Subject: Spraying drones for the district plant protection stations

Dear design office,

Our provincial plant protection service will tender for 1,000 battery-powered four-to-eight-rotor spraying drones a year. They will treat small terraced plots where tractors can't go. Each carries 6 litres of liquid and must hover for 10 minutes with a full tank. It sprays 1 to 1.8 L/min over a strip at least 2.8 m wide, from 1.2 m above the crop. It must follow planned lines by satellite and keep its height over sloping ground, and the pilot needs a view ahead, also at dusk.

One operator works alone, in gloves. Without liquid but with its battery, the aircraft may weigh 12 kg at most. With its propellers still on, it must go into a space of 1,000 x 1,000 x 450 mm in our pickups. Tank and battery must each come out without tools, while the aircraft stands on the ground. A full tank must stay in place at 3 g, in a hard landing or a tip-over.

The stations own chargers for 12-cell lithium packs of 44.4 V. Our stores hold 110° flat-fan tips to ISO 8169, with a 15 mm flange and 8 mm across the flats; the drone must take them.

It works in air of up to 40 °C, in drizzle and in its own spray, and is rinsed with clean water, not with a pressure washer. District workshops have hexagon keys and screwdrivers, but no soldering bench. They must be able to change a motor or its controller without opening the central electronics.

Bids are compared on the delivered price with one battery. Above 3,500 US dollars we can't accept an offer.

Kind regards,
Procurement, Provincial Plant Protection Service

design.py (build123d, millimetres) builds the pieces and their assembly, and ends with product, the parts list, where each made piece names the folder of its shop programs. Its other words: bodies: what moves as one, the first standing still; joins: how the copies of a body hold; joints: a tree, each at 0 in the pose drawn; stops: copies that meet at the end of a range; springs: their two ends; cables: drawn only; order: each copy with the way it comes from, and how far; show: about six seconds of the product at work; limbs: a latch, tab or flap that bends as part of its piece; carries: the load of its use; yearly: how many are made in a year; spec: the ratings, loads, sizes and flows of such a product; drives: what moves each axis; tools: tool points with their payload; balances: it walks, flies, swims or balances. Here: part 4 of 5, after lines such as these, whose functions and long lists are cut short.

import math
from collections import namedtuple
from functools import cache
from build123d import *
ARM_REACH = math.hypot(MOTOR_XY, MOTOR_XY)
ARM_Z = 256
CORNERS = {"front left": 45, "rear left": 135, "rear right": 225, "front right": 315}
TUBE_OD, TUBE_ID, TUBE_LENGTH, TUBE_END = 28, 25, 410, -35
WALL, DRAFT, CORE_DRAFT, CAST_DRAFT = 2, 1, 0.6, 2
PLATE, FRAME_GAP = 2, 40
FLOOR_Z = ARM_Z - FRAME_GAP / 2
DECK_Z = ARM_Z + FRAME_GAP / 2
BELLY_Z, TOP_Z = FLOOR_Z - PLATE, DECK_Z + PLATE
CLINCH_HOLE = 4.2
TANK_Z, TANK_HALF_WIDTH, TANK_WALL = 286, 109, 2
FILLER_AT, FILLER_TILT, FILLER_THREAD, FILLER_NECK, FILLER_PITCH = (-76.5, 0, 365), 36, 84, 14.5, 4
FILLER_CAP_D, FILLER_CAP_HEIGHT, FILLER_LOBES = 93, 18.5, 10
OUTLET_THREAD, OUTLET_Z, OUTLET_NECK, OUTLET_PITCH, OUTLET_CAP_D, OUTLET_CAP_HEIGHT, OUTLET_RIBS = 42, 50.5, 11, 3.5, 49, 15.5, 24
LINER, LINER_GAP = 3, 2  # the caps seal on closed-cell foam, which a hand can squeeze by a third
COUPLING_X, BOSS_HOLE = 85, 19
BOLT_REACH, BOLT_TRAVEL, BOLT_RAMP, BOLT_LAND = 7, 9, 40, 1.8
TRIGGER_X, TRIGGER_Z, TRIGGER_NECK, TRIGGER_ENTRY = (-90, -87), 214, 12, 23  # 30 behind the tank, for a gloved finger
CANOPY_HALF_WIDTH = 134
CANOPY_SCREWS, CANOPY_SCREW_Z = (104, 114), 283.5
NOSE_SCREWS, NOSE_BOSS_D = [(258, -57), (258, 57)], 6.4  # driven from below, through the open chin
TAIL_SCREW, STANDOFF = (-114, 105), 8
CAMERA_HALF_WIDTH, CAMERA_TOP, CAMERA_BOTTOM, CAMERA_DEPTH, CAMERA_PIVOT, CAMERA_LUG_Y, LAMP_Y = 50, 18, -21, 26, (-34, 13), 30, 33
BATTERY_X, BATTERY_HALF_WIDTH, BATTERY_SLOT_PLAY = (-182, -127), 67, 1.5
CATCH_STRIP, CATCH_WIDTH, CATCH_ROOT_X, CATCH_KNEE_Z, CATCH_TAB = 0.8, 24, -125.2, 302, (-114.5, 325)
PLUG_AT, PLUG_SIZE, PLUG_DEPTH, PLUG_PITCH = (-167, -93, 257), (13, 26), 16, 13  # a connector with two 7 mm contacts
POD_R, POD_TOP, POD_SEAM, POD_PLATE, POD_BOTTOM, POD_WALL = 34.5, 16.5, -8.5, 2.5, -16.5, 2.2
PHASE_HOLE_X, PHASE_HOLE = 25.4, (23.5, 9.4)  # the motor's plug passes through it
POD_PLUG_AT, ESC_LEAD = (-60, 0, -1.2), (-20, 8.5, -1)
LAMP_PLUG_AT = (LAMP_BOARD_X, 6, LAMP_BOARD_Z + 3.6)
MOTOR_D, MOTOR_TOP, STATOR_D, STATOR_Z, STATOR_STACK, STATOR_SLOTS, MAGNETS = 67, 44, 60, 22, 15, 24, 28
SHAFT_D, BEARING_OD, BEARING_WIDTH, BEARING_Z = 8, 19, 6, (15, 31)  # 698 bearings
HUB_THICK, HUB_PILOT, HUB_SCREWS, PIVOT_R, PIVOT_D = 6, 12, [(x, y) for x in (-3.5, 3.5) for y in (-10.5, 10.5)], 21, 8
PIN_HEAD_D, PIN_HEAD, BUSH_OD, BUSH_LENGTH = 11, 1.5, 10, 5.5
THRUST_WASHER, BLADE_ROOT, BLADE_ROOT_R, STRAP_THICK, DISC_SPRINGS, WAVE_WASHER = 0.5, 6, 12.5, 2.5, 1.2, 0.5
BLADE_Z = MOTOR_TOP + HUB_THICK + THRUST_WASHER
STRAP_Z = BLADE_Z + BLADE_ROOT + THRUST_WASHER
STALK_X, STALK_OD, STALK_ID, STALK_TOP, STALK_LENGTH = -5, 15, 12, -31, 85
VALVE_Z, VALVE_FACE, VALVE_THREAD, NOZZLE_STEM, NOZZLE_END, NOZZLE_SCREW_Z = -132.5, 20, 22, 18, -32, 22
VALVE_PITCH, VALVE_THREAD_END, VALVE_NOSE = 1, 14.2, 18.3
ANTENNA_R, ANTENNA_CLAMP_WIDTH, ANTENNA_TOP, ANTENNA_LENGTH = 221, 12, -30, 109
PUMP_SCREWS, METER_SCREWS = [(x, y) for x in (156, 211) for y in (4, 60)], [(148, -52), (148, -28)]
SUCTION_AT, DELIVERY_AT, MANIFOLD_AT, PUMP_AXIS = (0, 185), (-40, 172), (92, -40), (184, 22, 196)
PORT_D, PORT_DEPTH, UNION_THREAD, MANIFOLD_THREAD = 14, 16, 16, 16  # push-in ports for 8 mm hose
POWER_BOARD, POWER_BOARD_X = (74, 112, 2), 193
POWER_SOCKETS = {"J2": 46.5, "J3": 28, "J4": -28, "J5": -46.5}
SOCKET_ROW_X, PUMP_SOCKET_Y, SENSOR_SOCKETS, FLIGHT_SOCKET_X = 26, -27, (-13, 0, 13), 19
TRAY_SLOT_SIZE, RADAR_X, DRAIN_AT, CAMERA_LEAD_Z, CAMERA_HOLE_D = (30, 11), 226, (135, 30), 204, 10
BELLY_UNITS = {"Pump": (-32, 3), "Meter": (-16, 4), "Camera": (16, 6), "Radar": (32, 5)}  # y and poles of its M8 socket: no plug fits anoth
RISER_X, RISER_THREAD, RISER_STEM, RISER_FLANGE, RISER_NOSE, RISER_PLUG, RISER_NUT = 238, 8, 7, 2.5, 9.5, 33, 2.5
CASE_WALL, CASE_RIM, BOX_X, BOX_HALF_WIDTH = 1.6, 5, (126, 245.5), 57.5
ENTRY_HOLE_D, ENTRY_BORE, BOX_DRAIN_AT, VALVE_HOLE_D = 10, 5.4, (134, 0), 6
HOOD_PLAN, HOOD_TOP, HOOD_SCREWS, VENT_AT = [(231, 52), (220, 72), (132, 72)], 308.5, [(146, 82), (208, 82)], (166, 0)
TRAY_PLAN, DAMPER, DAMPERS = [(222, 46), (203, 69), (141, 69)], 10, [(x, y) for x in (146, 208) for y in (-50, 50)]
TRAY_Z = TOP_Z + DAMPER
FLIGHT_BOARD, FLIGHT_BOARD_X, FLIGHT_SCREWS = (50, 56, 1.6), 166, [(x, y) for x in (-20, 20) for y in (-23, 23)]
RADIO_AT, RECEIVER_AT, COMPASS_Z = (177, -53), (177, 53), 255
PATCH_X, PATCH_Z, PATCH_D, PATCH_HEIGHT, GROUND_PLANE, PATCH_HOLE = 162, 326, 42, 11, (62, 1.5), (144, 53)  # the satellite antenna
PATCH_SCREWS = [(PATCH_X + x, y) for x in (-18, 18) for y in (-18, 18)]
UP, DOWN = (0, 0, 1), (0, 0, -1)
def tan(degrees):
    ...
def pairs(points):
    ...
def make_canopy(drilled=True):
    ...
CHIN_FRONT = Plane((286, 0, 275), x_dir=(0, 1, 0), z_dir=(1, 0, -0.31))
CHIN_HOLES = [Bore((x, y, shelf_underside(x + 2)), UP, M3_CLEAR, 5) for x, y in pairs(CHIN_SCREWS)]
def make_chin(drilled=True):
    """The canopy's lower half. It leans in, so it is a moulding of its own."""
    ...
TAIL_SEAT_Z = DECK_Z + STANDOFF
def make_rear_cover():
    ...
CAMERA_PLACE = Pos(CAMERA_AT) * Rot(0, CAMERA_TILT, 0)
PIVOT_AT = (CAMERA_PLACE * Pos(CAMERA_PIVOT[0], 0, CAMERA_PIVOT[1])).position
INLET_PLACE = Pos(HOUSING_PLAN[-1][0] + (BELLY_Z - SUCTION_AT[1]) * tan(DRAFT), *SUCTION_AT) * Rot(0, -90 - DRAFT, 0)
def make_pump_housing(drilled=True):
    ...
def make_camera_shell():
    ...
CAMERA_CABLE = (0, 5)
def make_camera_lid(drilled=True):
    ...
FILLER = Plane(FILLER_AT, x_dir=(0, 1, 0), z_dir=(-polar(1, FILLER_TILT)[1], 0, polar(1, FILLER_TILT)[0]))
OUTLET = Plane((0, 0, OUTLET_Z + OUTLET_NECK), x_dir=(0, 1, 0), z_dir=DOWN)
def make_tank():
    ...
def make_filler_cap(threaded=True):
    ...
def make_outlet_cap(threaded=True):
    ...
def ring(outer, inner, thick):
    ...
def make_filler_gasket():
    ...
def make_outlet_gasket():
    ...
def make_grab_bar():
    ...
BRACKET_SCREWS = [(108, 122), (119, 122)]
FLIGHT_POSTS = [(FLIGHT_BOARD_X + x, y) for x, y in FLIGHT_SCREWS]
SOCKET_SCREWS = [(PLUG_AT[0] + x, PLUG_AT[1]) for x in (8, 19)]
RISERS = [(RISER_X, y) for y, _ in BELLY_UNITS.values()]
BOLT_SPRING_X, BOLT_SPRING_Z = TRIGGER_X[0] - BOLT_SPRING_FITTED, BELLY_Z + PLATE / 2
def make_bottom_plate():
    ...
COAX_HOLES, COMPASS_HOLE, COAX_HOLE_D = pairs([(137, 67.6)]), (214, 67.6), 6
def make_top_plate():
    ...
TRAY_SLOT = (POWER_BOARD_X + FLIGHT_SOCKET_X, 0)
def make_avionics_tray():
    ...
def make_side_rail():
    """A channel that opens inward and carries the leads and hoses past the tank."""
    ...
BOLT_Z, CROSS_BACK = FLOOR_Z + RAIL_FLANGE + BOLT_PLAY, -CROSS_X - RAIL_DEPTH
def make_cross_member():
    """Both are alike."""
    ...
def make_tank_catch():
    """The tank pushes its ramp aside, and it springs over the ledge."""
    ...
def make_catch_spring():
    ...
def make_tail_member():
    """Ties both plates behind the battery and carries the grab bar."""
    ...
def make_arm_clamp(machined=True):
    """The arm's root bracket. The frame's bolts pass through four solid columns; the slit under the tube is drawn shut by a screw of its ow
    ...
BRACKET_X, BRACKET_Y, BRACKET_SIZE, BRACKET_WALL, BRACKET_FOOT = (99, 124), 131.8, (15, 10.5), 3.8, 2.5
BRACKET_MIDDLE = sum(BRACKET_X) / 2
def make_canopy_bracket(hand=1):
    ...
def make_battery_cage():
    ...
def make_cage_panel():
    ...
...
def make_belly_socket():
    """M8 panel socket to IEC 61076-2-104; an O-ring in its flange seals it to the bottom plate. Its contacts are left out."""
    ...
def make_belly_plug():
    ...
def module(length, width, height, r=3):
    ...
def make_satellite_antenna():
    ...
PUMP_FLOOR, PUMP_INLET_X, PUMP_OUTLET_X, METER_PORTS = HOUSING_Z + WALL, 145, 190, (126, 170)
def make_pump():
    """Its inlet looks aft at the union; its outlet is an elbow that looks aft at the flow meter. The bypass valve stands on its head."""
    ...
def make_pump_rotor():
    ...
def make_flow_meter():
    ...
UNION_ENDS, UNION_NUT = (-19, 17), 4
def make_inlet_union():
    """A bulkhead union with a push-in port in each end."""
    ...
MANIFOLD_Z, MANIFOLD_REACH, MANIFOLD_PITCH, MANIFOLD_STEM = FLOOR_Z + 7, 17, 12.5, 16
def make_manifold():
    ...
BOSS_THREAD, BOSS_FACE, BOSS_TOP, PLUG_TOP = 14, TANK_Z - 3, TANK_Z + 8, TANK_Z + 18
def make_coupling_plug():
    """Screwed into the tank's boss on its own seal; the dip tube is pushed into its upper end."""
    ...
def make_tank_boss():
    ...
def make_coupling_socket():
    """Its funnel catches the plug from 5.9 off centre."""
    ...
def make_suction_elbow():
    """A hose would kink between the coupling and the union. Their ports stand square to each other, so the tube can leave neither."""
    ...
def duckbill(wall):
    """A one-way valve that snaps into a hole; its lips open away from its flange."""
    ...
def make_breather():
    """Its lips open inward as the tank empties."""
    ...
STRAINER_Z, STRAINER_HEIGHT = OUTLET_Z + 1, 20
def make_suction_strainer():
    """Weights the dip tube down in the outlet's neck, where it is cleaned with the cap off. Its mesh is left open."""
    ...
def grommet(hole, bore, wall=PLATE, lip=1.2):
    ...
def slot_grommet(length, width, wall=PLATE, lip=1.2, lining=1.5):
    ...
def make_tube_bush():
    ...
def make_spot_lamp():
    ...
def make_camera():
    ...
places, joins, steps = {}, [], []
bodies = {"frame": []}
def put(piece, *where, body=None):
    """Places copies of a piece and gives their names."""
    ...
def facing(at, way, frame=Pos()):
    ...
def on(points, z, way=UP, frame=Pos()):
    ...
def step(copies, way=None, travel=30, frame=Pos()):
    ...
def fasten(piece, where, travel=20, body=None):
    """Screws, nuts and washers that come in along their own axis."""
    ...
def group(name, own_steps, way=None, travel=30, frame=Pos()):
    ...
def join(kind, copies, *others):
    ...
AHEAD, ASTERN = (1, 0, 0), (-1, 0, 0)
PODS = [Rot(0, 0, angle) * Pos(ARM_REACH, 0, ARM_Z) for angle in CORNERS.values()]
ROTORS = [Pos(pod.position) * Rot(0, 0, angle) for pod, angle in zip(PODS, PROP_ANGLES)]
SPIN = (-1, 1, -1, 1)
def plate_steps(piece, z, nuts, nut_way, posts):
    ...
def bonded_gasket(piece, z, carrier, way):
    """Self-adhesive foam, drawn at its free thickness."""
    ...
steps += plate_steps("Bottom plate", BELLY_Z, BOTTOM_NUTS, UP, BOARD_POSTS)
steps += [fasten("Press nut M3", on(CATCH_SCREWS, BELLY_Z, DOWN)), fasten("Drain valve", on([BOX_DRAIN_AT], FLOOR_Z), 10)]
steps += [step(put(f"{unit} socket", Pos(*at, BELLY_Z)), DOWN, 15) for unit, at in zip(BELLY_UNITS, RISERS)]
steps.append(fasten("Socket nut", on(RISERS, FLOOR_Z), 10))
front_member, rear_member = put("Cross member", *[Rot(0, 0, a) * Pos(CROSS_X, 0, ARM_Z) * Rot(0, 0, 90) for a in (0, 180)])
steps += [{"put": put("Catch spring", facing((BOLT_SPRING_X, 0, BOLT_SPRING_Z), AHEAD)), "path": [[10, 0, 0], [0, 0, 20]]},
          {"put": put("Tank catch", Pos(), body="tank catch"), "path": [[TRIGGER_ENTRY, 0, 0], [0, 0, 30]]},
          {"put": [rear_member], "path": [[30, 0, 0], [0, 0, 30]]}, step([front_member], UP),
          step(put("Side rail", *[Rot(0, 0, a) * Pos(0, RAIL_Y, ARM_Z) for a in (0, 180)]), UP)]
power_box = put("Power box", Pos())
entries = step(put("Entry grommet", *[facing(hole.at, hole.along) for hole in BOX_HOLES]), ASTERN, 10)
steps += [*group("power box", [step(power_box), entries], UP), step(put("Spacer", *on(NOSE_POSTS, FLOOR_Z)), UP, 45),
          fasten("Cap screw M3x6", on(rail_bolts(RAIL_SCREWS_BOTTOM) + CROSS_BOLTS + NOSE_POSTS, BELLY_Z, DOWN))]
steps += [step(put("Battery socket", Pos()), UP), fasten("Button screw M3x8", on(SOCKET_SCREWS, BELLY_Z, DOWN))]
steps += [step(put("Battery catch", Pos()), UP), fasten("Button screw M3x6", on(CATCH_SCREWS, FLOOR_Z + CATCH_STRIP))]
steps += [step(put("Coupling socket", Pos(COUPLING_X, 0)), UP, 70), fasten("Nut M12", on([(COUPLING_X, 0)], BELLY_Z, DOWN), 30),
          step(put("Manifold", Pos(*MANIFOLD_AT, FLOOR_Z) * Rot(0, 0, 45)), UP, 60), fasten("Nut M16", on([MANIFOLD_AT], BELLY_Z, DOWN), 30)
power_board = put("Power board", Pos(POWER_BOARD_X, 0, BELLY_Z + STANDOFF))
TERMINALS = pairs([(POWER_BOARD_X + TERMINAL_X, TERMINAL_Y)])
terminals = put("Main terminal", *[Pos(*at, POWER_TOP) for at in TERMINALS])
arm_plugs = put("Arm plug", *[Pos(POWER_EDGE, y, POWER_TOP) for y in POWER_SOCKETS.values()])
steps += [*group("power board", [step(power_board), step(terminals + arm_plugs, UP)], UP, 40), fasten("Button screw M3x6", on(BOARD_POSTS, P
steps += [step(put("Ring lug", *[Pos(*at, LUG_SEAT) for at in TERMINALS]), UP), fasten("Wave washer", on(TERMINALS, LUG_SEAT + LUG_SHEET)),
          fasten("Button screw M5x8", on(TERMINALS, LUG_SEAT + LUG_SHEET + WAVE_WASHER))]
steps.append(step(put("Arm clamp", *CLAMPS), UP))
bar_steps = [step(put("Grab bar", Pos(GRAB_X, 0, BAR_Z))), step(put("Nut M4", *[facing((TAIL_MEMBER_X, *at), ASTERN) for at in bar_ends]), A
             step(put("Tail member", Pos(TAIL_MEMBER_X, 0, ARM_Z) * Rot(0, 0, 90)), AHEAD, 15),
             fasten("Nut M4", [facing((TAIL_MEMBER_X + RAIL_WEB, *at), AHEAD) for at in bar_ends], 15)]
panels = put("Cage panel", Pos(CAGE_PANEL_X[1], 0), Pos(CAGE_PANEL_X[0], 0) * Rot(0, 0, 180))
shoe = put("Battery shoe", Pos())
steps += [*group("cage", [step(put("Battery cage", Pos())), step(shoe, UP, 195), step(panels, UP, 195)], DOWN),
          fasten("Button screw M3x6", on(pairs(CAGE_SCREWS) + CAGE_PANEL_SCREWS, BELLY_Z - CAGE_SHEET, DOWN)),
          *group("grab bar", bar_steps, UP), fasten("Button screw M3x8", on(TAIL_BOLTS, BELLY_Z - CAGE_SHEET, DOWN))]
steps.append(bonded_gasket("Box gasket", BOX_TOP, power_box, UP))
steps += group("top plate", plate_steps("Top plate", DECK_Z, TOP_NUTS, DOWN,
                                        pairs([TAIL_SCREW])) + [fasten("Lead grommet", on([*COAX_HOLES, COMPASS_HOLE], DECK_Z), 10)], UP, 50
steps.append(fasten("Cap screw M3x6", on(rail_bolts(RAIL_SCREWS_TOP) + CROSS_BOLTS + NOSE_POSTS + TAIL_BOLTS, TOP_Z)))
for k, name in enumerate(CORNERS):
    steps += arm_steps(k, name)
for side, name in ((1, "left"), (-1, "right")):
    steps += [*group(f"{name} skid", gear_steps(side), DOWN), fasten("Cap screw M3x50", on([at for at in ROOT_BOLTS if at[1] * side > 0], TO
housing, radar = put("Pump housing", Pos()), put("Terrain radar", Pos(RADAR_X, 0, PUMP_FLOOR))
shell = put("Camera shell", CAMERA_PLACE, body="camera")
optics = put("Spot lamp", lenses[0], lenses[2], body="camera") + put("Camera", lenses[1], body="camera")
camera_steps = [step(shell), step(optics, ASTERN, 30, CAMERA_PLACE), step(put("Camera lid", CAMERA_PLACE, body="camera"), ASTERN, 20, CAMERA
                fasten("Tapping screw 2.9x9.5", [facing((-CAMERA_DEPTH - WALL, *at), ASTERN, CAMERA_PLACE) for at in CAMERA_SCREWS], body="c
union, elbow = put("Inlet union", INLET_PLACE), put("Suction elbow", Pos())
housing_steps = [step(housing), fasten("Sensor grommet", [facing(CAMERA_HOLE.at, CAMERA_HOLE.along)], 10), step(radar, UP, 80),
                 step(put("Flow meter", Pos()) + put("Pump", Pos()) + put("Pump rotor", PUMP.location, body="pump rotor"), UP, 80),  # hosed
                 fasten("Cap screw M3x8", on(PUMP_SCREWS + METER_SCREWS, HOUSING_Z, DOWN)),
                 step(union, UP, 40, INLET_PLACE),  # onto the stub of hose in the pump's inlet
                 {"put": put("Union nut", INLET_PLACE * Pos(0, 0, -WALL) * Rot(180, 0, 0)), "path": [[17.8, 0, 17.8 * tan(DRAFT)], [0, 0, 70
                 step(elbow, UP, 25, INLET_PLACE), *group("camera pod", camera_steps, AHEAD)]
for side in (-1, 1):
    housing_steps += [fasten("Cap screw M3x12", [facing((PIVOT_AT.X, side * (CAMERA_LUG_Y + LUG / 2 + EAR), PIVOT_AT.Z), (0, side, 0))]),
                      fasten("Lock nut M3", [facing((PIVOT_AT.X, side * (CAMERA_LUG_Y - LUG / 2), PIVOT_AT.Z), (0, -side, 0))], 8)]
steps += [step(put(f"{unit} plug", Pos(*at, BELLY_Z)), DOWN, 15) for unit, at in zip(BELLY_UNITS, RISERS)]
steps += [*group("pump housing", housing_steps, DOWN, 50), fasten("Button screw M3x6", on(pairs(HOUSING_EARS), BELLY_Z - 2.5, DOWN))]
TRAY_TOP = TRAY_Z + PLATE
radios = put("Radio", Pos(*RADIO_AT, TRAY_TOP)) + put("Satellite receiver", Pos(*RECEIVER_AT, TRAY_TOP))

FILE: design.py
tray_steps = plate_steps("Avionics tray", TRAY_Z, [], UP, FLIGHT_POSTS) + [
    fasten("Tray edging", [Pos(*TRAY_SLOT, TRAY_Z)], 10),
    step(put("Flight board", Pos(FLIGHT_BOARD_X, 0, TRAY_Z + STANDOFF)), UP),
    fasten("Button screw M3x6", on(FLIGHT_POSTS, TRAY_Z + STANDOFF + FLIGHT_BOARD[2])), step(radios, UP)]
steps += [fasten("Damper", on(DAMPERS, TOP_Z)), *group("avionics", tray_steps, UP), fasten("Button screw M3x6", on(DAMPERS, TRAY_TOP))]
hood, vent = put("Controller cover", Pos()), put("Vent membrane", Pos(*VENT_AT, HOOD_TOP))
join("glue", vent, *hood)
hood_steps = [step(hood), step(vent, UP, 10), bonded_gasket("Cover gasket", HOOD_Z - LINER, hood, DOWN),
              fasten("Lead grommet", on([PATCH_HOLE], HOOD_TOP - CASE_WALL), 10), step(put("Satellite antenna", Pos(PATCH_X, 0, PATCH_Z)), UP),
              fasten("Tapping screw 2.9x9.5", on(PATCH_SCREWS, PATCH_Z + GROUND_PLANE[1]))]
steps += [*group("controller cover", hood_steps, UP, 40), fasten("Button screw M3x8", on(pairs(HOOD_SCREWS), HOOD_Z + WALL))]

# Covers. The compass lies in the chin's nose, 110 ahead of the main terminals
COMPASS_SIZE = (22, 22, 6)
COMPASS = CHIN_FRONT.location * Pos(0, COMPASS_Z - CHIN_FRONT.origin.Z, -WALL) * Rot(180, 0, 0)
chin, compass = put("Chin", Pos()), put("Compass", COMPASS)
join("glue", compass, *chin)

steps += [step(put("Left canopy bracket", Pos(BRACKET_MIDDLE, BRACKET_Y, TOP_Z))
               + put("Right canopy bracket", Pos(BRACKET_MIDDLE, -BRACKET_Y, TOP_Z) * Rot(0, 0, 180)), UP),
          fasten("Button screw M3x6", on(pairs(BRACKET_SCREWS), TOP_Z + BRACKET_FOOT)),
          *group("chin", [step(chin), step(compass, UP, 30, COMPASS)], AHEAD, 140),
          fasten("Button screw M3x8", [facing(hole.at, DOWN) for hole in CHIN_HOLES]),
          step(put("Canopy", Pos()), UP, 90), fasten("Tapping screw 2.9x9.5", on(NOSE_SCREWS, DECK_Z, DOWN), 70)]
for side in (-1, 1):
    steps.append(fasten("Canopy screw", [facing((x, side * (CANOPY_HALF_WIDTH - 0.05), CANOPY_SCREW_Z), (0, side, 0)) for x in CANOPY_SCREWS]))
steps += [step(put("Rear cover", Pos()), UP, 100), fasten("Button screw M3x6", on(pairs([TAIL_SCREW]), TAIL_SEAT_Z + WALL))]

# Propellers; each is built and balanced on the bench
for k, name in enumerate(CORNERS):
    rotor, turning = ROTORS[k], f"{name} rotor"
    hub, pins = put("Propeller hub", rotor * Pos(0, 0, MOTOR_TOP), body=turning), put("Pivot pin", *on(PIVOTS, MOTOR_TOP, UP, rotor), body=turning)
    join("press", pins, *hub)
    own = [step(hub), step(pins, DOWN, 20), fasten("Thrust washer", on(PIVOTS, BLADE_Z - THRUST_WASHER, UP, rotor), body=turning)]
    for n in (1, 2):
        root, folding = rotor * Rot(0, 0, 180 * n) * Pos(PIVOT_R, 0, BLADE_Z), f"{name} blade {n}"
        blade = put("Anticlockwise blade" if SPIN[k] > 0 else "Clockwise blade", root, body=folding)
        bush = put("Blade bush", root * Pos(0, 0, (BLADE_ROOT - BUSH_LENGTH) / 2), body=folding)
        join("press", bush, *blade)
        own += group(folding, [step(blade), step(bush, UP, 10)], UP)
    own += [fasten("Thrust washer", on(PIVOTS, BLADE_Z + BLADE_ROOT, UP, rotor), body=turning),
            step(put("Hub strap", rotor * Pos(0, 0, STRAP_Z), body=turning), UP),
            fasten("Disc springs", on(PIVOTS, STRAP_Z + STRAP_THICK, UP, rotor), body=turning),
            fasten("Pivot bolt", on(PIVOTS, MOTOR_TOP + PIN_TOP, UP, rotor), body=turning)]
    steps += [*group(f"{name} propeller", own, UP), fasten("Cap screw M3x10", on(HUB_SCREWS, MOTOR_TOP + HUB_THICK, UP, rotor), body=turning)]

# Battery and tank
steps += [step(put("Battery", Pos(), body="battery"), UP, 305), step(put("Battery plug", Pos(), body="battery plug"), ASTERN, 25)]
cap_steps = [step(put("Filler cap", FILLER.location, body="filler cap")),
             step(put("Filler gasket", FILLER.location * Pos(0, 0, FILLER_NECK + LINER_GAP - LINER), body="filler cap"), -FILLER.z_dir),
             fasten("Breather", [FILLER.location * Pos(0, 0, FILLER_CAP_HEIGHT + 0.8)], body="filler cap")]
join("press", ["Filler gasket-1"], "Filler cap-1")
outlet_steps = [step(put("Outlet cap", OUTLET.location, body="outlet cap")),
                step(put("Outlet gasket", OUTLET.location * Pos(0, 0, OUTLET_NECK + LINER_GAP - LINER), body="outlet cap"), UP)]
join("press", ["Outlet gasket-1"], "Outlet cap-1")
join("weld", ["Tank boss-1"], "Tank-1")  # spin-welded
tank_steps = [step(put("Tank", Pos(), body="tank")), step(put("Tank boss", Pos(COUPLING_X, 0), body="tank"), DOWN, 15),
              step(put("Coupling plug", Pos(COUPLING_X, 0), body="tank"), DOWN, 25),
              step(put("Suction strainer", Pos(0, 0, STRAINER_Z), body="tank"), DOWN)]
for name, own_steps, neck, pitch in (("outlet cap", outlet_steps, OUTLET, OUTLET_PITCH), ("filler cap", cap_steps, FILLER, FILLER_PITCH)):
    tank_steps += group(name, own_steps, neck.z_dir, 16)
    tank_steps[-1].update({"lead": pitch, "at": list(neck.origin)})
steps += group("tank", tank_steps, UP, 310)
steps[-1]["aside"] = {"Tank catch-1": [-BOLT_TRAVEL, 0, 0]}


def copies(piece, shape):
    return [at * shape for at in places[piece]]


# ---------------------------------------------------------------- Leads and hoses
# Only the battery's lead and the pump's delivery hose lie in the open
# The leads are tied to the rails and cross members; the ties are left out
SHEATH, RED_LEAD, HOSE = "black rubber", "#b02020 plastic", "#c4cdd0 plastic"


def cable(d, corners, finish=SHEATH, frame=Pos(), body="frame", ends_on=None, change_at=0):
    """Straight runs between corners, joined by bends of a little over three diameters."""
    points = [(frame * Pos(corner)).position for corner in corners]
    legs = [b - a for a, b in zip(points, points[1:])]
    ways = [leg.normalized() for leg in legs]
    wanted = [0, *(3.6 * d * tan(a.get_angle(b) / 2) for a, b in zip(ways, ways[1:])), 0]
    room = [min(1, leg.length / (a + b + 0.01)) for leg, a, b in zip(legs, wanted, wanted[1:])]
    through = [(points[0], ways[0], 0)]
    for k in range(1, len(legs)):
        cut = wanted[k] * min(room[k - 1:k + 1])
        through += [(points[k] - ways[k - 1] * cut, ways[k - 1], k), (points[k] + ways[k] * cut, ways[k], k)]
    through.append((points[-1], ways[-1], len(legs)))
    kept = [row for row, after in zip(through, through[1:]) if (after[0] - row[0]).length > 0.5] + through[-1:]
    return {"d": d, "finish": finish, "through": [[ends_on if ends_on and k >= change_at else body, list(point),
                                                   list(way)] for point, way, k in kept]}


def along_arm(k, *points):
    """Points given from the middle of the aircraft along an arm, from the height of its axis."""
    return [tuple((PODS[k] * Pos(r - ARM_REACH, y, z)).position) for r, y, z in points]


def past_tank(side, z, out=0):
    """The lane from the front of the tank, inside a side rail, to its rear."""
    return [(72 + out * 0.8, side * (56 + out * 0.6), z), (45 + out * 0.55, side * (97.5 + out), z), (-45 - out * 0.55, side * (97.5 + out), z)]


HOSE_Z, POWER_Z, COAX_Z, MAIN_Z = MANIFOLD_Z, ARM_Z + 1, ARM_Z + 7, DECK_Z - 7.5
PLUG_X = POWER_EDGE - PLUG_REACH
TUBE_MOUTH = ARM_REACH + TUBE_END - TUBE_LENGTH
INTO_TUBE = TUBE_MOUTH - 18
MANIFOLD = Pos(*MANIFOLD_AT, MANIFOLD_Z) * Rot(0, 0, 45)


def outlet(end, lane, straight):
    return [tuple((MANIFOLD * Pos(end * (MANIFOLD_REACH + s), lane * MANIFOLD_PITCH / 2)).position) for s in (0, straight)]


def phase_lead(lane):
    """From the stator in a loop to the plug: slack enough to plug in before the floor is shut."""
    low, left, back, plug_y = ESC_TOP + 3.6, 19.3 + 3.1 * lane, -26.6 - 3.1 * lane, PHASE_PLUG_Y - lane * PHASE_PITCH
    return [(PHASE_HOLE_X, 3.6 * lane, STATOR_Z - 2.2), (PHASE_HOLE_X, 3.6 * lane, low), (lane - 3, left, low), (back, left, low),
            (back, plug_y, PHASE_Z), (PHASE_PLUG_X[0], plug_y, PHASE_Z)]


POD_LEAD_Z, WAVE_STEP, WAVE_REACH, WAVES = POD_PLUG_AT[2] + PLUG_HEIGHT / 2, 29, 18, 7


def slack_to_plug():
    """The lead snakes in the tube, so that its plug can be drawn 30 out toward the tube's end."""
    end = ARM_REACH + POD_PLUG_AT[0] - PLUG_REACH
    start = end - 12 - WAVES * WAVE_STEP
    waves = [(start + (n + 0.5) * WAVE_STEP, (-1) ** n * WAVE_REACH * (1 if 0 < n < WAVES - 1 else 0.6), POD_LEAD_Z) for n in range(WAVES)]
    return [(start - 6, 0, POD_LEAD_Z), *waves, (end - 6, 0, POD_LEAD_Z), (end, 0, POD_LEAD_Z)]


arm_hoses = ([*outlet(1, -1, 10), (114, 20, HOSE_Z - 1)], [*outlet(1, 1, 9.5), (103, 21, HOSE_Z - 1), *past_tank(1, HOSE_Z)],
             [outlet(-1, 1, 0)[0], (60, -63, HOSE_Z), *past_tank(-1, HOSE_Z)[1:]], outlet(-1, -1, 3))
cables = []
for k, (name, socket) in enumerate(zip(CORNERS, POWER_SOCKETS.values())):
    side, rear, pod = 1 if name.endswith("left") else -1, name.startswith("rear"), PODS[k]
    lead = [(PLUG_X, socket, ARM_PLUG_Z), (ENTRY_X - 6, socket, ARM_PLUG_Z), (ENTRY_X - 19, socket, POWER_Z),
            (side * -socket + (119 if rear else 135), socket, POWER_Z), *(past_tank(side, POWER_Z) if rear else [])]
    cables.append(cable(6, lead + along_arm(k, (INTO_TUBE, side * 2, 1), *slack_to_plug())))
    (x, y, z), tail = ESC_LEAD, POD_PLUG_AT[0] + SOCKET_REACH
    cables.append(cable(6, [(tail, 0, POD_LEAD_Z), (tail + 7, 0, POD_LEAD_Z), (x - 7, y, z), ESC_LEAD], frame=pod))
    hose = along_arm(k, (INTO_TUBE + 4 * (k == 3), side * 6, -5.5), (ARM_REACH - 60, 0, -4.5), (ARM_REACH + STALK_X, 0, -4.5),
                     (ARM_REACH + STALK_X, 0, VALVE_Z + NOZZLE_SOCKET + 3))
    cables.append(cable(6, arm_hoses[k] + hose, HOSE))
    cables += [cable(3, phase_lead(lane), frame=pod) for lane in (-1, 0, 1)]
    cables.append(cable(2, [(27, -8, LAMP_PLUG_AT[2]), (32.6, -8, LAMP_PLUG_AT[2]), (32.6, LAMP_PLUG_AT[1] - 3, LAMP_PLUG_AT[2])], frame=pod))
    if rear:
        hole, radio_x, radio_z = (COAX_HOLES[1][0], side * COAX_HOLES[1][1]), RADIO_AT[0] - 25, TRAY_TOP + 7
        coax = along_arm(k, (ANTENNA_R, 0, ANTENNA_TOP + ANTENNA_STUD), (ANTENNA_R, 0, -5), (ANTENNA_R - 25, side * -6.5, -2),
                         (TUBE_MOUTH + 30, side * -5, 7), (INTO_TUBE, side * -5, 7))
        coax += [*past_tank(side, COAX_Z, 6.5)[::-1], (104, side * 62, COAX_Z), (120, hole[1], COAX_Z), (*hole, COAX_Z)]
        coax += [(*hole, TOP_Z + 10), (hole[0], -20, TOP_Z + 10), (hole[0], -44, radio_z),
                 (radio_x, -44, radio_z)] if side > 0 else [(*hole, radio_z), (radio_x - 6, -61, radio_z), (radio_x, -61, radio_z)]
        cables.append(cable(2, coax))

# Battery to socket, and socket to power board
for finish, pole, out, crossing in ((RED_LEAD, 1, 6.5, -107), (SHEATH, -1, 0, -98)):
    (x, y, z), (lead_x, lead_y, lead_z) = PLUG_AT, BATTERY_LEAD
    back, z = x - 45 - 3 * pole, z - pole * PLUG_PITCH / 2
    cables.append(cable(5, [(lead_x, lead_y + 3 * pole, lead_z), (lead_x - 12, lead_y + 3 * pole, lead_z),
                            (back, y + 5 + 4 * pole, lead_z + 2 * pole), (back, y, z), (x - 23, y, z)], body="battery", ends_on="battery plug",
                        change_at=3))
    lane = past_tank(1, MAIN_Z, out)[::-1]
    cables.append(cable(6, [(SOCKET_X[1], y, z), (SOCKET_X[1] + 9, y, z), (crossing, crossing + 41, z), (crossing, 28, MAIN_Z),
                            (-lane[-1][0], *lane[-1][1:]), *lane, (96 + 4 * pole, 27 + 3 * pole, MAIN_Z - 1),
                            (ENTRY_X - 14 + pole, pole * TERMINAL_Y, LUG_LEAD_Z), (TERMINALS[0][0] - LUG_REACH, pole * TERMINAL_Y, LUG_LEAD_Z)],
                        finish))

# Tank to pump, flow meter and manifold; every hose ends on the floor of a push-in port
METER_X = METER_SCREWS[0][0]
cables += [cable(8, [(COUPLING_X, 0, PLUG_TOP - PORT_DEPTH), (COUPLING_X, 0, TANK_Z + 46), (25, 0, TANK_Z + 46), (25, 0, 170), (0, 0, 110),
                     (0, 0, STRAINER_Z + STRAINER_HEIGHT)], HOSE, body="tank"),
           cable(8, [tuple((INLET_PLACE * Pos(0, 0, UNION_ENDS[0] + PORT_DEPTH)).position), (PUMP_INLET_X + PORT_DEPTH, *SUCTION_AT)], HOSE),
           cable(8, [(PUMP_OUTLET_X + PORT_DEPTH, *DELIVERY_AT), (METER_PORTS[1] - PORT_DEPTH, *DELIVERY_AT)], HOSE),
           cable(8, [(METER_PORTS[0] + PORT_DEPTH, *DELIVERY_AT), (*MANIFOLD_AT, DELIVERY_AT[1]), (*MANIFOLD_AT, FLOOR_Z - MANIFOLD_STEM + PORT_DEPTH)], HOSE)]


def up_to_plug(unit, z):
    """The last bend of a unit's lead, from below into its plug."""
    y, _ = BELLY_UNITS[unit]
    return [(RISER_X, y, z), (RISER_X, y, BELLY_Z - RISER_PLUG)]


# From the sockets in the belly to the power board
for (_, y), board_y, plug_height in zip(RISERS, (PUMP_SOCKET_Y, *SENSOR_SOCKETS), (7, 4.2, 4.2, 4.2)):
    x, top = POWER_BOARD_X + SOCKET_ROW_X, POWER_TOP + 20
    cables.append(cable(3, [(RISER_X, y, BELLY_Z + RISER_STEM), (RISER_X, y, top), (x, board_y, top), (x, board_y, POWER_TOP + plug_height)]))

# Pump, sensors, camera pod and avionics; with the loops in their leads the pump housing comes down 50, and the plugs are in reach
pod_lead = [tuple((CAMERA_PLACE * Pos(x, *CAMERA_CABLE)).position) for x in (-18, -CAMERA_DEPTH - 7)]
FLIGHT_LEAD_Z = TRAY_Z + STANDOFF + FLIGHT_BOARD[2] + 2
compass_lead = [tuple((COMPASS * Pos(COMPASS_SIZE[0] / 2 + out, 0, 3)).position) for out in (0, 20)]
cables += [cable(3, [(208, -22, 206), (221, -22, 206), (221, -58, 206), (221, -58, 182), *up_to_plug("Pump", 182)]),
           cable(3, [(METER_X, DELIVERY_AT[0], PUMP_FLOOR + 22), (METER_X, DELIVERY_AT[0], 214), (190, DELIVERY_AT[0], 214),
                     (205, DELIVERY_AT[0], 184), *up_to_plug("Meter", 184)]),
           cable(3, [(RADAR_X, 16, PUMP_FLOOR + 12), (RADAR_X, 16, 208), (222, 56, 208), (222, 56, 183), *up_to_plug("Radar", 183)]),
           cable(3, [*pod_lead, (216, 0, CAMERA_LEAD_Z), (216, 0, 183), *up_to_plug("Camera", 183)], body="camera", ends_on="frame", change_at=2),
           cable(2, [(PATCH_X, PATCH_D / 2, PATCH_Z + 5), (PATCH_X, 38, PATCH_Z + 5), (*PATCH_HOLE, PATCH_Z + 5), (*PATCH_HOLE, TRAY_TOP + 7),
                     (RECEIVER_AT[0] - 23, PATCH_HOLE[1], TRAY_TOP + 7)]),
           cable(2, [*compass_lead, (252, 44, COMPASS_Z), (252, COMPASS_HOLE[1], COMPASS_Z), (*COMPASS_HOLE, COMPASS_Z), (*COMPASS_HOLE, TRAY_TOP + 7),
                     (RECEIVER_AT[0] + 23, 58, TRAY_TOP + 7)]),
           cable(4, [(*TRAY_SLOT, POWER_TOP + 4.2), (*TRAY_SLOT, FLIGHT_LEAD_Z), (FLIGHT_BOARD_X + FLIGHT_BOARD[0] / 2 - 1, 0, FLIGHT_LEAD_Z)])]
for side, module_y in ((-1, RADIO_AT[1] + 14), (1, RECEIVER_AT[1] - 15)):
    cables.append(cable(3, [(FLIGHT_BOARD_X, side * (FLIGHT_BOARD[1] / 2 - 1), FLIGHT_LEAD_Z), (FLIGHT_BOARD_X, module_y, FLIGHT_LEAD_Z)]))
    cables.append(cable(2, [(-12, side * (LAMP_Y - 9), 4.2), (-12, side * 9.5, 4.2)], frame=CAMERA_PLACE, body="camera"))


if __name__ == "__main__":
    assembly = Compound(children=[
        *copies("Bottom plate", make_bottom_plate()),  # Bottom plate
        *copies("Top plate", make_top_plate()),  # Top plate
        *copies("Avionics tray", make_avionics_tray()),  # Avionics tray
        *copies("Side rail", make_side_rail()),  # Side rail
        *copies("Cross member", make_cross_member()),  # Cross member
        *copies("Tail member", make_tail_member()),  # Tail member
        *copies("Arm clamp", make_arm_clamp()),  # Arm clamp
        *copies("Left canopy bracket", make_canopy_bracket(1)),  # Left canopy bracket
        *copies("Right canopy bracket", make_canopy_bracket(-1)),  # Right canopy bracket
        *copies("Battery cage", make_battery_cage()),  # Battery cage
        *copies("Cage panel", make_cage_panel()),  # Cage panel
        *copies("Battery shoe", make_battery_shoe()),  # Battery shoe
        *copies("Battery catch", make_battery_catch()),  # Battery catch
        *copies("Front leg", make_front_leg()),  # Front leg
        *copies("Rear leg", make_rear_leg()),  # Rear leg
        *copies("Skid tube", make_skid_tube()),  # Skid tube
        *copies("Skid joiner", make_skid_joiner()),  # Skid joiner
        *copies("Skid collar", make_skid_collar()),  # Skid collar
        *copies("Leg mount A", make_leg_mount(1)),  # Leg mount A
        *copies("Leg mount B", make_leg_mount(-1)),  # Leg mount B
        *copies("Canopy", make_canopy()),  # Canopy
        *copies("Chin", make_chin()),  # Chin
        *copies("Rear cover", make_rear_cover()),  # Rear cover
        *copies("Grab bar", make_grab_bar()),  # Grab bar
        *copies("Pump housing", make_pump_housing()),  # Pump housing
        *copies("Suction elbow", make_suction_elbow()),  # Suction elbow
        *copies("Camera shell", make_camera_shell()),  # Camera shell
        *copies("Camera lid", make_camera_lid()),  # Camera lid
        *copies("Controller cover", make_controller_cover()),  # Controller cover
        *copies("Cover gasket", make_case_gasket(*HOOD_GASKET)),  # Cover gasket
        *copies("Power box", make_power_box()),  # Power box
        *copies("Box gasket", make_case_gasket(*BOX_GASKET)),  # Box gasket
        *copies("Tank", make_tank()),  # Tank
        *copies("Tank catch", make_tank_catch()),  # Tank catch
        *copies("Catch spring", make_catch_spring()),  # Catch spring

        *copies("Filler cap", make_filler_cap()),  # Filler cap
        *copies("Outlet cap", make_outlet_cap()),  # Outlet cap
        *copies("Filler gasket", make_filler_gasket()),  # Filler gasket
        *copies("Outlet gasket", make_outlet_gasket()),  # Outlet gasket
        *copies("Motor pod", make_motor_pod()),  # Motor pod
        *copies("Pod floor", make_pod_floor()),  # Pod floor
        *copies("Green lens", make_lamp_lens()),  # Green lens
        *copies("Red lens", make_lamp_lens()),  # Red lens
        *copies("Motor base", make_motor_base()),  # Motor base
        *copies("Motor bell", make_motor_bell()),  # Motor bell
        *copies("Motor shaft", make_motor_shaft()),  # Motor shaft
        *copies("Propeller hub", make_propeller_hub()),  # Propeller hub
        *copies("Pivot pin", make_pivot_pin()),  # Pivot pin
        *copies("Hub strap", make_hub_strap()),  # Hub strap
        *copies("Clockwise blade", make_blade(-1)),  # Clockwise blade
        *copies("Anticlockwise blade", make_blade(1)),  # Anticlockwise blade
        *copies("Stalk mount", make_stalk_mount()),  # Stalk mount
        *copies("Stalk", make_stalk()),  # Stalk
        *copies("Nozzle body", make_nozzle_body()),  # Nozzle body
        *copies("Valve knob", make_valve_knob()),  # Valve knob
        *copies("Valve plunger", make_valve_plunger()),  # Valve plunger
        *copies("Diaphragm", make_diaphragm()),  # Diaphragm
        *copies("Valve spring", make_valve_spring()),  # Valve spring
        *copies("Tip gasket", make_tip_gasket()),  # Tip gasket
        *copies("Nozzle cap", make_nozzle_cap()),  # Nozzle cap
        *copies("Antenna clamp", make_antenna_clamp()),  # Antenna clamp
        *copies("Power board", make_power_board()),  # Power board
        *copies("Flight board", make_flight_board()),  # Flight board
        *copies("Lamp board", make_lamp_board()),  # Lamp board
        *copies("Button screw M3x5", screw("ISO7380", 3, 5)),  # Button screw M3x5
        *copies("Button screw M3x6", screw("ISO7380", 3, 6)),  # Button screw M3x6
        *copies("Button screw M3x8", screw("ISO7380", 3, 8)),  # Button screw M3x8
        *copies("Button screw M3x18", screw("ISO7380", 3, 18)),  # Button screw M3x18
        *copies("Button screw M3x20", screw("ISO7380", 3, 20)),  # Button screw M3x20
        *copies("Button screw M4x8", screw("ISO7380", 4, 8)),  # Button screw M4x8
        *copies("Button screw M5x8", screw("ISO7380", 5, 8)),  # Button screw M5x8
        *copies("Cap screw M3x6", screw("ISO4762", 3, 6)),  # Cap screw M3x6
        *copies("Cap screw M3x8", screw("ISO4762", 3, 8)),  # Cap screw M3x8
        *copies("Cap screw M3x10", screw("ISO4762", 3, 10)),  # Cap screw M3x10
        *copies("Cap screw M3x12", screw("ISO4762", 3, 12)),  # Cap screw M3x12
        *copies("Cap screw M3x14", screw("ISO4762", 3, 14)),  # Cap screw M3x14
        *copies("Cap screw M3x16", screw("ISO4762", 3, 16)),  # Cap screw M3x16
        *copies("Cap screw M3x50", screw("ISO4762", 3, 50)),  # Cap screw M3x50
        *copies("Tapping screw 2.9x9.5", screw("TAPPING", 2.9, 9.5)),  # Tapping screw 2.9x9.5
        *copies("Lock nut M3", nut(3, 5.5, 2.4, 1.6)),  # Lock nut M3
        *copies("Nut M4", nut(4, 7, 3.2)),  # Nut M4
        *copies("Nut M6", nut(6, 10, 3)),  # Nut M6
        *copies("Canopy screw", screw("ISO7380", 3, 6)),  # Canopy screw
        *copies("Clamp screw", screw("ISO4762", 3, 16)),  # Clamp screw
        *copies("Nut M12", nut(12, 18, 6)),  # Nut M12
        *copies("Nut M16", nut(MANIFOLD_THREAD, 24, 8)),  # Nut M16
        *copies("Union nut", nut(UNION_THREAD, 19, UNION_NUT)),  # Union nut
        *copies("Press nut M3", make_press_nut()),  # Press nut M3
        *copies("Standoff M3x8", ring(CLINCH_HOLE, 3, STANDOFF)),  # Standoff M3x8
        *copies("Spacer", nut(3, 5.5, FRAME_GAP)),  # Spacer
        *copies("Thrust washer", ring(16, 8.2, THRUST_WASHER)),  # Thrust washer
        *copies("Disc springs", ring(16, 8.2, DISC_SPRINGS)),  # Disc springs
        *copies("Wave washer", ring(10, 5.3, WAVE_WASHER)),  # Wave washer
        *copies("Pivot bolt", make_pivot_bolt()),  # Pivot bolt
        *copies("Blade bush", ring(BUSH_OD, PIVOT_D + 0.03, BUSH_LENGTH)),  # Blade bush
        *copies("Bearing outer ring", ring(BEARING_OD, 12.05, BEARING_WIDTH)),  # Bearing outer ring
        *copies("Bearing inner ring", ring(11.5, SHAFT_D, BEARING_WIDTH)),  # Bearing inner ring
        *copies("Preload washer", ring(11.2, 8.2, WAVE_WASHER)),  # Preload washer
        *copies("Shaft washer", ring(11, 4.3, 1)),  # Shaft washer
        *copies("Stator", make_stator()),  # Stator
        *copies("Magnet ring", make_magnet_ring()),  # Magnet ring
        *copies("Speed controller", make_speed_controller()),  # Speed controller
        *copies("Phase plug", make_phase_plug()),  # Phase plug
        *copies("Lamp plug", make_lamp_plug()),  # Lamp plug
        *copies("Arm tube", make_arm_tube()),  # Arm tube
        *copies("Spray tip", make_spray_tip()),  # Spray tip
        *copies("Strainer", make_strainer()),  # Strainer
        *copies("Antenna", make_antenna()),  # Antenna
        *copies("Battery", make_battery()),  # Battery
        *copies("Battery socket", make_battery_socket()),  # Battery socket
        *copies("Battery plug", make_battery_plug()),  # Battery plug
        *copies("Main terminal", make_main_terminal()),  # Main terminal
        *copies("Ring lug", make_ring_lug()),  # Ring lug
        *copies("Arm plug", make_arm_plug()),  # Arm plug
        *copies("Pod plug", make_arm_plug()),  # Pod plug
        *copies("Pump", make_pump()),  # Pump
        *copies("Pump rotor", make_pump_rotor()),  # Pump rotor
        *copies("Flow meter", make_flow_meter()),  # Flow meter
        *copies("Inlet union", make_inlet_union()),  # Inlet union
        *copies("Manifold", make_manifold()),  # Manifold
        *copies("Coupling plug", make_coupling_plug()),  # Coupling plug
        *copies("Tank boss", make_tank_boss()),  # Tank boss
        *copies("Coupling socket", make_coupling_socket()),  # Coupling socket
        *copies("Breather", make_breather()),  # Breather
        *copies("Lead grommet", grommet(COAX_HOLE_D, 2)),  # Lead grommet
        *copies("Phase grommet", slot_grommet(*PHASE_HOLE, POD_TOP - POD_CEILING, 0.9)),  # Phase grommet
        *copies("Sensor grommet", grommet(CAMERA_HOLE_D, 3, WALL)),  # Sensor grommet
        *copies("Entry grommet", grommet(ENTRY_HOLE_D, ENTRY_BORE, CASE_WALL)),  # Entry grommet
        *copies("Drain valve", duckbill(PLATE)),  # Drain valve
        *copies("Pump socket", make_belly_socket()),  # Pump socket
        *copies("Pump plug", make_belly_plug()),  # Pump plug
        *copies("Meter socket", make_belly_socket()),  # Meter socket
        *copies("Meter plug", make_belly_plug()),  # Meter plug
        *copies("Camera socket", make_belly_socket()),  # Camera socket
        *copies("Camera plug", make_belly_plug()),  # Camera plug
        *copies("Radar socket", make_belly_socket()),  # Radar socket
        *copies("Radar plug", make_belly_plug()),  # Radar plug
        *copies("Socket nut", nut(RISER_THREAD, 10, RISER_NUT)),  # Socket nut
        *copies("Tray edging", slot_grommet(*TRAY_SLOT_SIZE)),  # Tray edging
        *copies("Tube bush", make_tube_bush()),  # Tube bush
        *copies("Suction strainer", make_suction_strainer()),  # Suction strainer
        *copies("Nozzle fitting", make_nozzle_fitting()),  # Nozzle fitting
        *copies("Spot lamp", make_spot_lamp()),  # Spot lamp
        *copies("Camera", make_camera()),  # Camera
        *copies("Terrain radar", module(14, 44, 12)),  # Terrain radar
        *copies("Radio", module(50, 28, 12)),  # Radio
        *copies("Satellite receiver", module(46, 30, 14, 6)),  # Satellite receiver
        *copies("Satellite antenna", make_satellite_antenna()),  # Satellite antenna
        *copies("Compass", module(*COMPASS_SIZE)),  # Compass
        *copies("Vent membrane", ring(12, 0, 0.3)),  # Vent membrane
        *copies("Damper", make_damper()),  # Damper
    ])

ANODISED, POWDER, BLACK, BLUE, WHITE = "#303032 anodised aluminium", "#363638 paint", "#353537 plastic", "#0f8ee8 plastic", "#ececec plastic"
STAINLESS, BLACK_STEEL = "stainless steel", "blackened steel"


def made(folder, material, finish, **more):
    return {"folder": folder, "material": material, "finish": finish, **more}


def bought(name, finish, material, grams, **more):
    return {"bought": name, "finish": finish, "material": material, "grams": grams, **more}


def thread(male, d, pitch, start, end):
    return {"male": male, "d": d, "pitch": pitch, "from": list(start), "to": list(end)}


def tapped_feet(points, z, depth):
    return [thread(False, 3, 0.5, (*at, z), (*at, z + depth)) for at in points]


# The four tips work at 1.2 to 3.9 bar. When they clog, the bypass leads the flow back to the pump's inlet, and the flow meter shows the loss
PUMP_NAME = ("diaphragm pump with brushless motor 44 V 60 W and driver, 3.5 L/min, 5 bar, 8 mm push-in ports, "
             "built-in bypass relief valve that opens at 4.4 bar and passes the full flow at 5")
NOZZLE_THREADS = [thread(True, VALVE_THREAD, VALVE_PITCH, (-VALVE_THREAD_END, 0, 0), (-VALVE_NOSE, 0, 0))]
KNOB_THREADS = [thread(False, VALVE_THREAD, VALVE_PITCH, (0, 0, KNOB_RIM + KNOB_SKIRT), (0, 0, KNOB_RIM + KNOB_TAPPED))]

BLADE_FOLD, CAMERA_RANGE, TANK_LIFT, BATTERY_LIFT, PLUG_PULL, CATCH_OPEN = 100, (-31.5, 5.5), 310, 285, 45, 4
joints, stops, drives = [], [], []
for k, name in enumerate(CORNERS):
    rotor = f"{name} rotor"
    joints.append({"name": rotor, "type": "hinge", "on": "frame", "moves": rotor, "at": list(PODS[k].position + Vector(0, 0, STATOR_Z)),
                   "axis": [0, 0, SPIN[k]]})
    drives.append({"joint": rotor, "by": [f"Stator-{k + 1}", f"Magnet ring-{k + 1}"],
                   "rated": 1.3, "peak": 2.1, "speed": 6500 * 6, "brake": False})  # 0.053 N m an ampere at 25 and 40 A
    for n in (1, 2):
        blade = f"{name} blade {n}"
        joints.append({"name": blade, "type": "hinge", "on": rotor, "moves": blade,
                       "at": list((ROTORS[k] * Rot(0, 0, 180 * n) * Pos(PIVOT_R, 0, BLADE_Z)).position), "axis": list(UP),
                       "range": [-BLADE_FOLD, BLADE_FOLD], "holds_by": [f"Thrust washer-{4 * k + n + 2}", bodies[blade][0]]})
joints += [
    {"name": "pump", "type": "hinge", "on": "frame", "moves": "pump rotor", "at": list(PUMP_AXIS), "axis": [0, 1, 0]},
    {"name": "camera tilt", "type": "hinge", "on": "frame", "moves": "camera", "at": list(PIVOT_AT), "axis": [0, 1, 0], "range": list(CAMERA_RANGE),
     "holds_by": ["Pump housing-1", "Camera lid-1"]},
    {"name": "tank catch", "type": "slide", "on": "frame", "moves": "tank catch", "at": [CROSS_BACK, 0, BOLT_Z], "axis": list(ASTERN),
     "range": [0, BOLT_TRAVEL]},
    {"name": "tank", "type": "slide", "on": "frame", "moves": "tank", "at": [0, 0, TOP_Z], "axis": list(UP), "range": [0, TANK_LIFT],
     "comes_out": True, "holds_by": ["Tank catch-1", "Tank-1"], "after": {"tank catch": BOLT_TRAVEL}},
    {"name": "filler cap", "type": "screw", "on": "tank", "moves": "filler cap", "at": list(FILLER_AT), "axis": list(FILLER.z_dir),
     "pitch": FILLER_PITCH, "range": [0, 1440], "comes_out": True},
    {"name": "outlet cap", "type": "screw", "on": "tank", "moves": "outlet cap", "at": list(OUTLET.origin), "axis": list(DOWN), "pitch": OUTLET_PITCH,
     "range": [0, 1440], "comes_out": True},
    {"name": "battery plug", "type": "slide", "on": "battery", "moves": "battery plug", "at": list(PLUG_AT), "axis": list(ASTERN),
     "range": [0, PLUG_PULL], "comes_out": True},
    {"name": "battery", "type": "slide", "on": "frame", "moves": "battery", "at": [sum(BATTERY_X) / 2, 0, TOP_Z], "axis": list(UP),
     "range": [0, BATTERY_LIFT], "comes_out": True, "holds_by": "hand",
     "after": {"battery plug": PLUG_PULL, "battery catch": CATCH_OPEN}},
]
limbs = [{"name": "battery catch", "of": "Battery catch-1",
          "box": [[BATTERY_X[1] - 1, -CATCH_WIDTH, FLOOR_Z + 5], [CATCH_TAB[0] + 2, CATCH_WIDTH, CATCH_TAB[1] + 2]],
          "at": [CATCH_ROOT_X, 0, FLOOR_Z + 5], "axis": [0, 1, 0], "range": [0, CATCH_OPEN]}]
springs = [{"copy": "Catch spring-1", "from": ["frame", [BOLT_SPRING_X, 0, BOLT_SPRING_Z]], "to": ["tank catch", [TRIGGER_X[0], 0, BOLT_SPRING_Z]]}]
stops += [{"joint": "tank", "at": 0, "between": ["Tank-1", "Top plate-1"]}, {"joint": "battery", "at": 0, "between": ["Battery-1", "Battery shoe-1"]},
          {"joint": "battery plug", "at": 0, "between": ["Battery plug-1", "Battery socket-1"]},
          {"joint": "tank catch", "at": 0, "between": ["Tank catch-1", rear_member]},
          {"joint": "tank catch", "at": BOLT_TRAVEL, "between": ["Tank catch-1", "Bottom plate-1"]}]
drives.append({"joint": "pump", "by": ["Pump-1", "Pump rotor-1"], "rated": 0.15, "peak": 0.3, "speed": 3000 * 6, "brake": False})

NOZZLE = PODS[0] * Pos(STALK_X, 0, VALVE_Z)
FULL_THRUST = 78
TANK_HOLD = 200  # newtons on the catch: a full tank at 3 g, in a rebound or a tip-over


def rotors(degrees):
    return {f"{name} rotor": degrees for name in CORNERS}


def blades(lag):
    return {f"{name} blade {n}": -lag * spin for name, spin in zip(CORNERS, SPIN) for n in (1, 2)}


product = {
    "name": "Crop-spraying quadcopter, 6 litres",
    "yearly": 1000,
    "pieces": {
        "Bottom plate": made("bottom_plate", "aluminium 6061-T6", ANODISED),
        "Top plate": made("top_plate", "aluminium 6061-T6", ANODISED),
        "Avionics tray": made("avionics_tray", "aluminium 6061-T6", ANODISED),
        "Side rail": made("side_rail", "aluminium 6063-T6", ANODISED),
        "Cross member": made("cross_member", "aluminium 6063-T6", ANODISED),
        "Tail member": made("tail_member", "aluminium 6063-T6", ANODISED),
        "Arm clamp": made("arm_clamp", "aluminium A380", POWDER),
        "Left canopy bracket": made("left_canopy_bracket", "aluminium 6063-T6", ANODISED),
        "Right canopy bracket": made("right_canopy_bracket", "aluminium 6063-T6", ANODISED),
        "Battery cage": made("battery_cage", "aluminium 5052-H32", ANODISED),
        "Cage panel": made("cage_panel", "aluminium 5052-H32", ANODISED),
        "Battery shoe": made("battery_shoe", "rubber EPDM", "black rubber"),
        "Battery catch": made("battery_catch", "stainless spring steel 301", STAINLESS, flexible=True),
        "Front leg": made("front_leg", "aluminium 6063-T6", ANODISED),
        "Rear leg": made("rear_leg", "aluminium 6063-T6", ANODISED),
        "Skid tube": made("skid_tube", "aluminium 6063-T6", ANODISED),
        "Skid joiner": made("skid_joiner", "aluminium 6061-T6", "aluminium"),
        "Skid collar": made("skid_collar", "rubber EPDM", "black rubber"),
        "Leg mount A": made("leg_mount_a", "aluminium A380", POWDER),
        "Leg mount B": made("leg_mount_b", "aluminium A380", POWDER),
        "Canopy": made("canopy", "ASA", BLUE),
        "Chin": made("chin", "ASA", BLUE),
        "Rear cover": made("rear_cover", "ASA", BLUE),
        "Grab bar": made("grab_bar", "stainless steel 304", "blackened steel"),
        "Pump housing": made("pump_housing", "ASA", BLACK),
        "Suction elbow": made("suction_elbow", "stainless steel 316", STAINLESS),
        "Camera shell": made("camera_shell", "ASA", BLACK),
        "Camera lid": made("camera_lid", "ASA", BLACK),
        "Controller cover": made("controller_cover", "ASA", BLACK),
        "Cover gasket": made("cover_gasket", "foam", "black rubber"),
        "Power box": made("power_box", "PC-ABS V0", BLACK),
        "Box gasket": made("box_gasket", "foam", "black rubber"),
        "Tank": made("tank", "HDPE", WHITE),
        "Tank catch": made("tank_catch", "acetal (POM)", BLACK),
        "Catch spring": made("catch_spring", "stainless steel 304", STAINLESS),
        "Filler cap": made("filler_cap", "PP", WHITE),
        "Outlet cap": made("outlet_cap", "PP", "#9a9a9a plastic"),
        "Filler gasket": made("filler_gasket", "foam", "black rubber"),
        "Outlet gasket": made("outlet_gasket", "foam", "black rubber"),
        "Motor pod": made("motor_pod", "aluminium A380", POWDER),
        "Pod floor": made("pod_floor", "aluminium A380", POWDER),
        "Green lens": made("lamp_lens", "PC", "#19e637 plastic"),
        "Red lens": made("lamp_lens", "PC", "#f02828 plastic"),
        "Motor base": made("motor_base", "aluminium 6061-T6", ANODISED),
        "Motor bell": made("motor_bell", "aluminium 6061-T6", ANODISED),
        "Motor shaft": made("motor_shaft", "stainless steel 303", "stainless steel"),
        "Propeller hub": made("propeller_hub", "aluminium 6061-T6", ANODISED),
        "Pivot pin": made("pivot_pin", "stainless steel 303", STAINLESS),
        "Hub strap": made("hub_strap", "aluminium 6061-T6", ANODISED),
        "Clockwise blade": made("clockwise_blade", "PA6-GF30", BLACK),
        "Anticlockwise blade": made("anticlockwise_blade", "PA6-GF30", BLACK),
        "Stalk mount": made("stalk_mount", "PA6-GF30", BLACK),
        "Stalk": made("stalk", "aluminium 6063-T6", ANODISED),
        "Nozzle body": made("nozzle_body", "acetal (POM)", BLACK, threads=NOZZLE_THREADS),
        "Valve knob": made("valve_knob", "acetal (POM)", BLACK, threads=KNOB_THREADS),
        "Valve plunger": made("valve_plunger", "acetal (POM)", WHITE),
        "Diaphragm": made("diaphragm", "rubber FKM", "black rubber"),
        "Valve spring": made("valve_spring", "stainless steel 304", "stainless steel"),
        "Tip gasket": made("tip_gasket", "rubber EPDM", "black rubber"),
        "Nozzle cap": made("nozzle_cap", "PP", BLUE),
        "Antenna clamp": made("antenna_clamp", "PA6-GF30", BLACK),
        "Power board": made("power_board", "FR4", "green plastic"),
        "Flight board": made("flight_board", "FR4", "green plastic"),
        "Lamp board": made("lamp_board", "FR4", "white plastic"),
        "Button screw M3x5": {"bought": "ISO7380 M3x5", "finish": BLACK_STEEL},
        "Button screw M3x6": {"bought": "ISO7380 M3x6", "finish": BLACK_STEEL},
        "Button screw M3x8": {"bought": "ISO7380 M3x8", "finish": BLACK_STEEL},
        "Button screw M3x18": {"bought": "ISO7380 M3x18", "finish": BLACK_STEEL},
        "Button screw M3x20": {"bought": "ISO7380 M3x20", "finish": BLACK_STEEL},
        "Button screw M4x8": {"bought": "ISO7380 M4x8", "finish": BLACK_STEEL},
        "Button screw M5x8": {"bought": "ISO7380 M5x8", "finish": BLACK_STEEL},
        "Cap screw M3x6": {"bought": "ISO4762 M3x6", "finish": STAINLESS},
        "Cap screw M3x8": {"bought": "ISO4762 M3x8", "finish": BLACK_STEEL},
        "Cap screw M3x10": {"bought": "ISO4762 M3x10", "finish": BLACK_STEEL},
        "Cap screw M3x12": {"bought": "ISO4762 M3x12", "finish": BLACK_STEEL},
        "Cap screw M3x14": {"bought": "ISO4762 M3x14", "finish": BLACK_STEEL},
        "Cap screw M3x16": {"bought": "ISO4762 M3x16", "finish": STAINLESS},
        "Cap screw M3x50": {"bought": "ISO4762 M3x50", "finish": BLACK_STEEL},
        "Tapping screw 2.9x9.5": {"bought": "TAPPING 2.9x9.5", "finish": STAINLESS},
        "Lock nut M3": {"bought": "ISO10511 M3", "finish": STAINLESS},
        "Nut M4": {"bought": "ISO4032 M4", "finish": BLACK_STEEL},
        "Nut M6": {"bought": "ISO4035 M6", "finish": BLACK_STEEL},
        "Canopy screw": {"bought": "ISO7380 M3x6", "finish": STAINLESS},
        "Clamp screw": {"bought": "ISO4762 M3x16", "finish": BLACK_STEEL},

        "Nut M12": {"bought": "ISO4035 M12x1", "finish": BLACK_STEEL},
        "Nut M16": {"bought": "ISO4035 M16x1", "finish": BLACK_STEEL},
        "Press nut M3": {"bought": "CLINCH M3", "finish": STAINLESS},
        "Standoff M3x8": {"bought": "STANDOFF M3x8", "finish": STAINLESS},
        "Spacer": bought("hexagon spacer M3 x 40, tapped through", ANODISED, "aluminium", 2,
                         threads=[thread(False, 3, 0.5, (0, 0, 0), (0, 0, FRAME_GAP))]),
        "Thrust washer": bought("acetal thrust washer 8.2 x 16 x 0.5", BLACK, "acetal", 0.1),
        "Disc springs": bought("two disc springs DIN 2093 C16 in series, free height 1.8, 140 N as fitted", BLACK_STEEL, "stainless steel", 0.9),
        "Wave washer": {"bought": "DIN137 M5", "finish": STAINLESS},
        "Pivot bolt": bought("wafer-head screw M5 x 8, head 13, grade 10.9, zinc-nickel plated", BLACK_STEEL, "steel", 2.8,
                             threads=[thread(True, 5, 0.8, (0, 0, 0), (0, 0, -PIVOT_THREAD))]),
        "Blade bush": bought("dry plain bush 8 x 10 x 5.5, stainless-backed PTFE", STAINLESS, "stainless steel", 1.1),
        "Bearing outer ring": {"bought": "BEARING 698", "finish": STAINLESS},
        "Bearing inner ring": {"bought": "BEARING 698", "finish": STAINLESS},
        "Preload washer": bought("wave spring washer 8.2 x 11.2, free height 1.1, 25 N as fitted", STAINLESS, "stainless steel", 0.1),
        "Shaft washer": bought("washer 4.3 x 11 x 1", STAINLESS, "stainless steel", 0.6),
        "Stator": bought("frameless outrunner motor 6215, 24 slots, 28 magnets, 180 rpm/V, 44 V 1500 W", "copper", "steel", 205),
        "Magnet ring": bought("frameless outrunner motor 6215, 24 slots, 28 magnets, 180 rpm/V, 44 V 1500 W", POWDER, "steel", 74),
        "Speed controller": bought("potted speed controller 12S, 40 A continuous, with current limit, MR60 socket and 5 V lamp output", BLACK, "aluminium", 50),
        "Phase plug": bought("MR60 keyed three-pole motor plug with 3.5 mm contacts, 30 A, 60 A peak", "yellow plastic", "PA6", 5),
        "Lamp plug": bought("two-pole board socket with its plug, 1.25 mm pitch, 1 A", WHITE, "PA6", 0.3),
        "Pod plug": bought("XT60I socket with its plug, two poles and signal, in a sealing sleeve", "yellow plastic", "PA6", 9),
        "Arm tube": bought("carbon fibre tube 28 x 25, 410 long", "#2c2c2e plastic", "carbon fibre", 80),
        "Spray tip": bought("flat-fan spray tip 110-01, 0.38 L/min at 2.76 bar", "#f07a1a plastic", "acetal", 2),
        "Strainer": bought("tip strainer, 100 mesh", WHITE, "PP", 1),
        "Antenna": bought("rod antenna 2.4 GHz with M6 stud", BLACK, "ABS", 14, threads=[thread(True, 6, 1, (0, 0, 0), (0, 0, ANTENNA_STUD))]),
        "Battery": bought("lithium-polymer battery 12S 44.4 V 13000 mAh 25C in a hard ABS case, with protection, balancer, thermistor and charge display",
                          "#4a4a4a plastic", "ABS", 3250),
        "Battery socket": bought("keyed anti-spark connector 150 A", BLACK, "PA6", 26, threads=tapped_feet(SOCKET_SCREWS, FLOOR_Z, 7)),
        "Battery plug": bought("keyed anti-spark connector 150 A", BLACK, "PA6", 24),
        "Main terminal": bought("press-fit terminal M5, 13 x 13 with 25 pins, 180 A continuous, tinned", "zinc steel", "brass", 12,
                                threads=[thread(False, 5, 0.8, (0, 0, TERMINAL_HEIGHT), (0, 0, 1))]),
        "Ring lug": bought("crimp ring lug M5 for 8 AWG, tinned, with insulating sleeve", "zinc steel", "copper", 4),
        "Arm plug": bought("XT60IPW board socket with its plug, two poles and signal", "yellow plastic", "PA6", 8),
        "Pump": bought(PUMP_NAME, BLACK, "PA6", 300, threads=tapped_feet(PUMP_SCREWS, PUMP_FLOOR, 6)),
        "Pump rotor": bought(PUMP_NAME, BLACK_STEEL, "steel", 90),
        "Flow meter": bought("turbine flow meter 0.3 to 3 L/min 5 V with empty-tank signal, 8 mm push-in ports", WHITE, "acetal", 25,
                             threads=tapped_feet(METER_SCREWS, PUMP_FLOOR, 6)),
        "Inlet union": bought("push-in bulkhead union M16 x 1 for 8 mm tube, 36 long, with FKM seals", "brass", "brass", 32,
                              threads=[thread(True, UNION_THREAD, 1, (0, 0, 0), (0, 0, UNION_ENDS[0]))]),
        "Union nut": bought("flat lock nut M16 x 1", "brass", "brass", 4, threads=[thread(False, UNION_THREAD, 1, (0, 0, 0), (0, 0, UNION_NUT))]),
        "Manifold": bought("push-in bulkhead manifold M16 x 1, 8 mm to four 6 mm", BLACK, "acetal", 22,
                           threads=[thread(True, MANIFOLD_THREAD, 1, (0, 0, 0), (0, 0, -MANIFOLD_STEM))]),
        "Coupling plug": bought("self-closing breakaway coupling with EPDM seals, its detent lets go at 25 N", WHITE, "acetal", 9,
                                threads=[thread(True, BOSS_THREAD, 1.5, (0, 0, BOSS_FACE), (0, 0, BOSS_TOP))]),
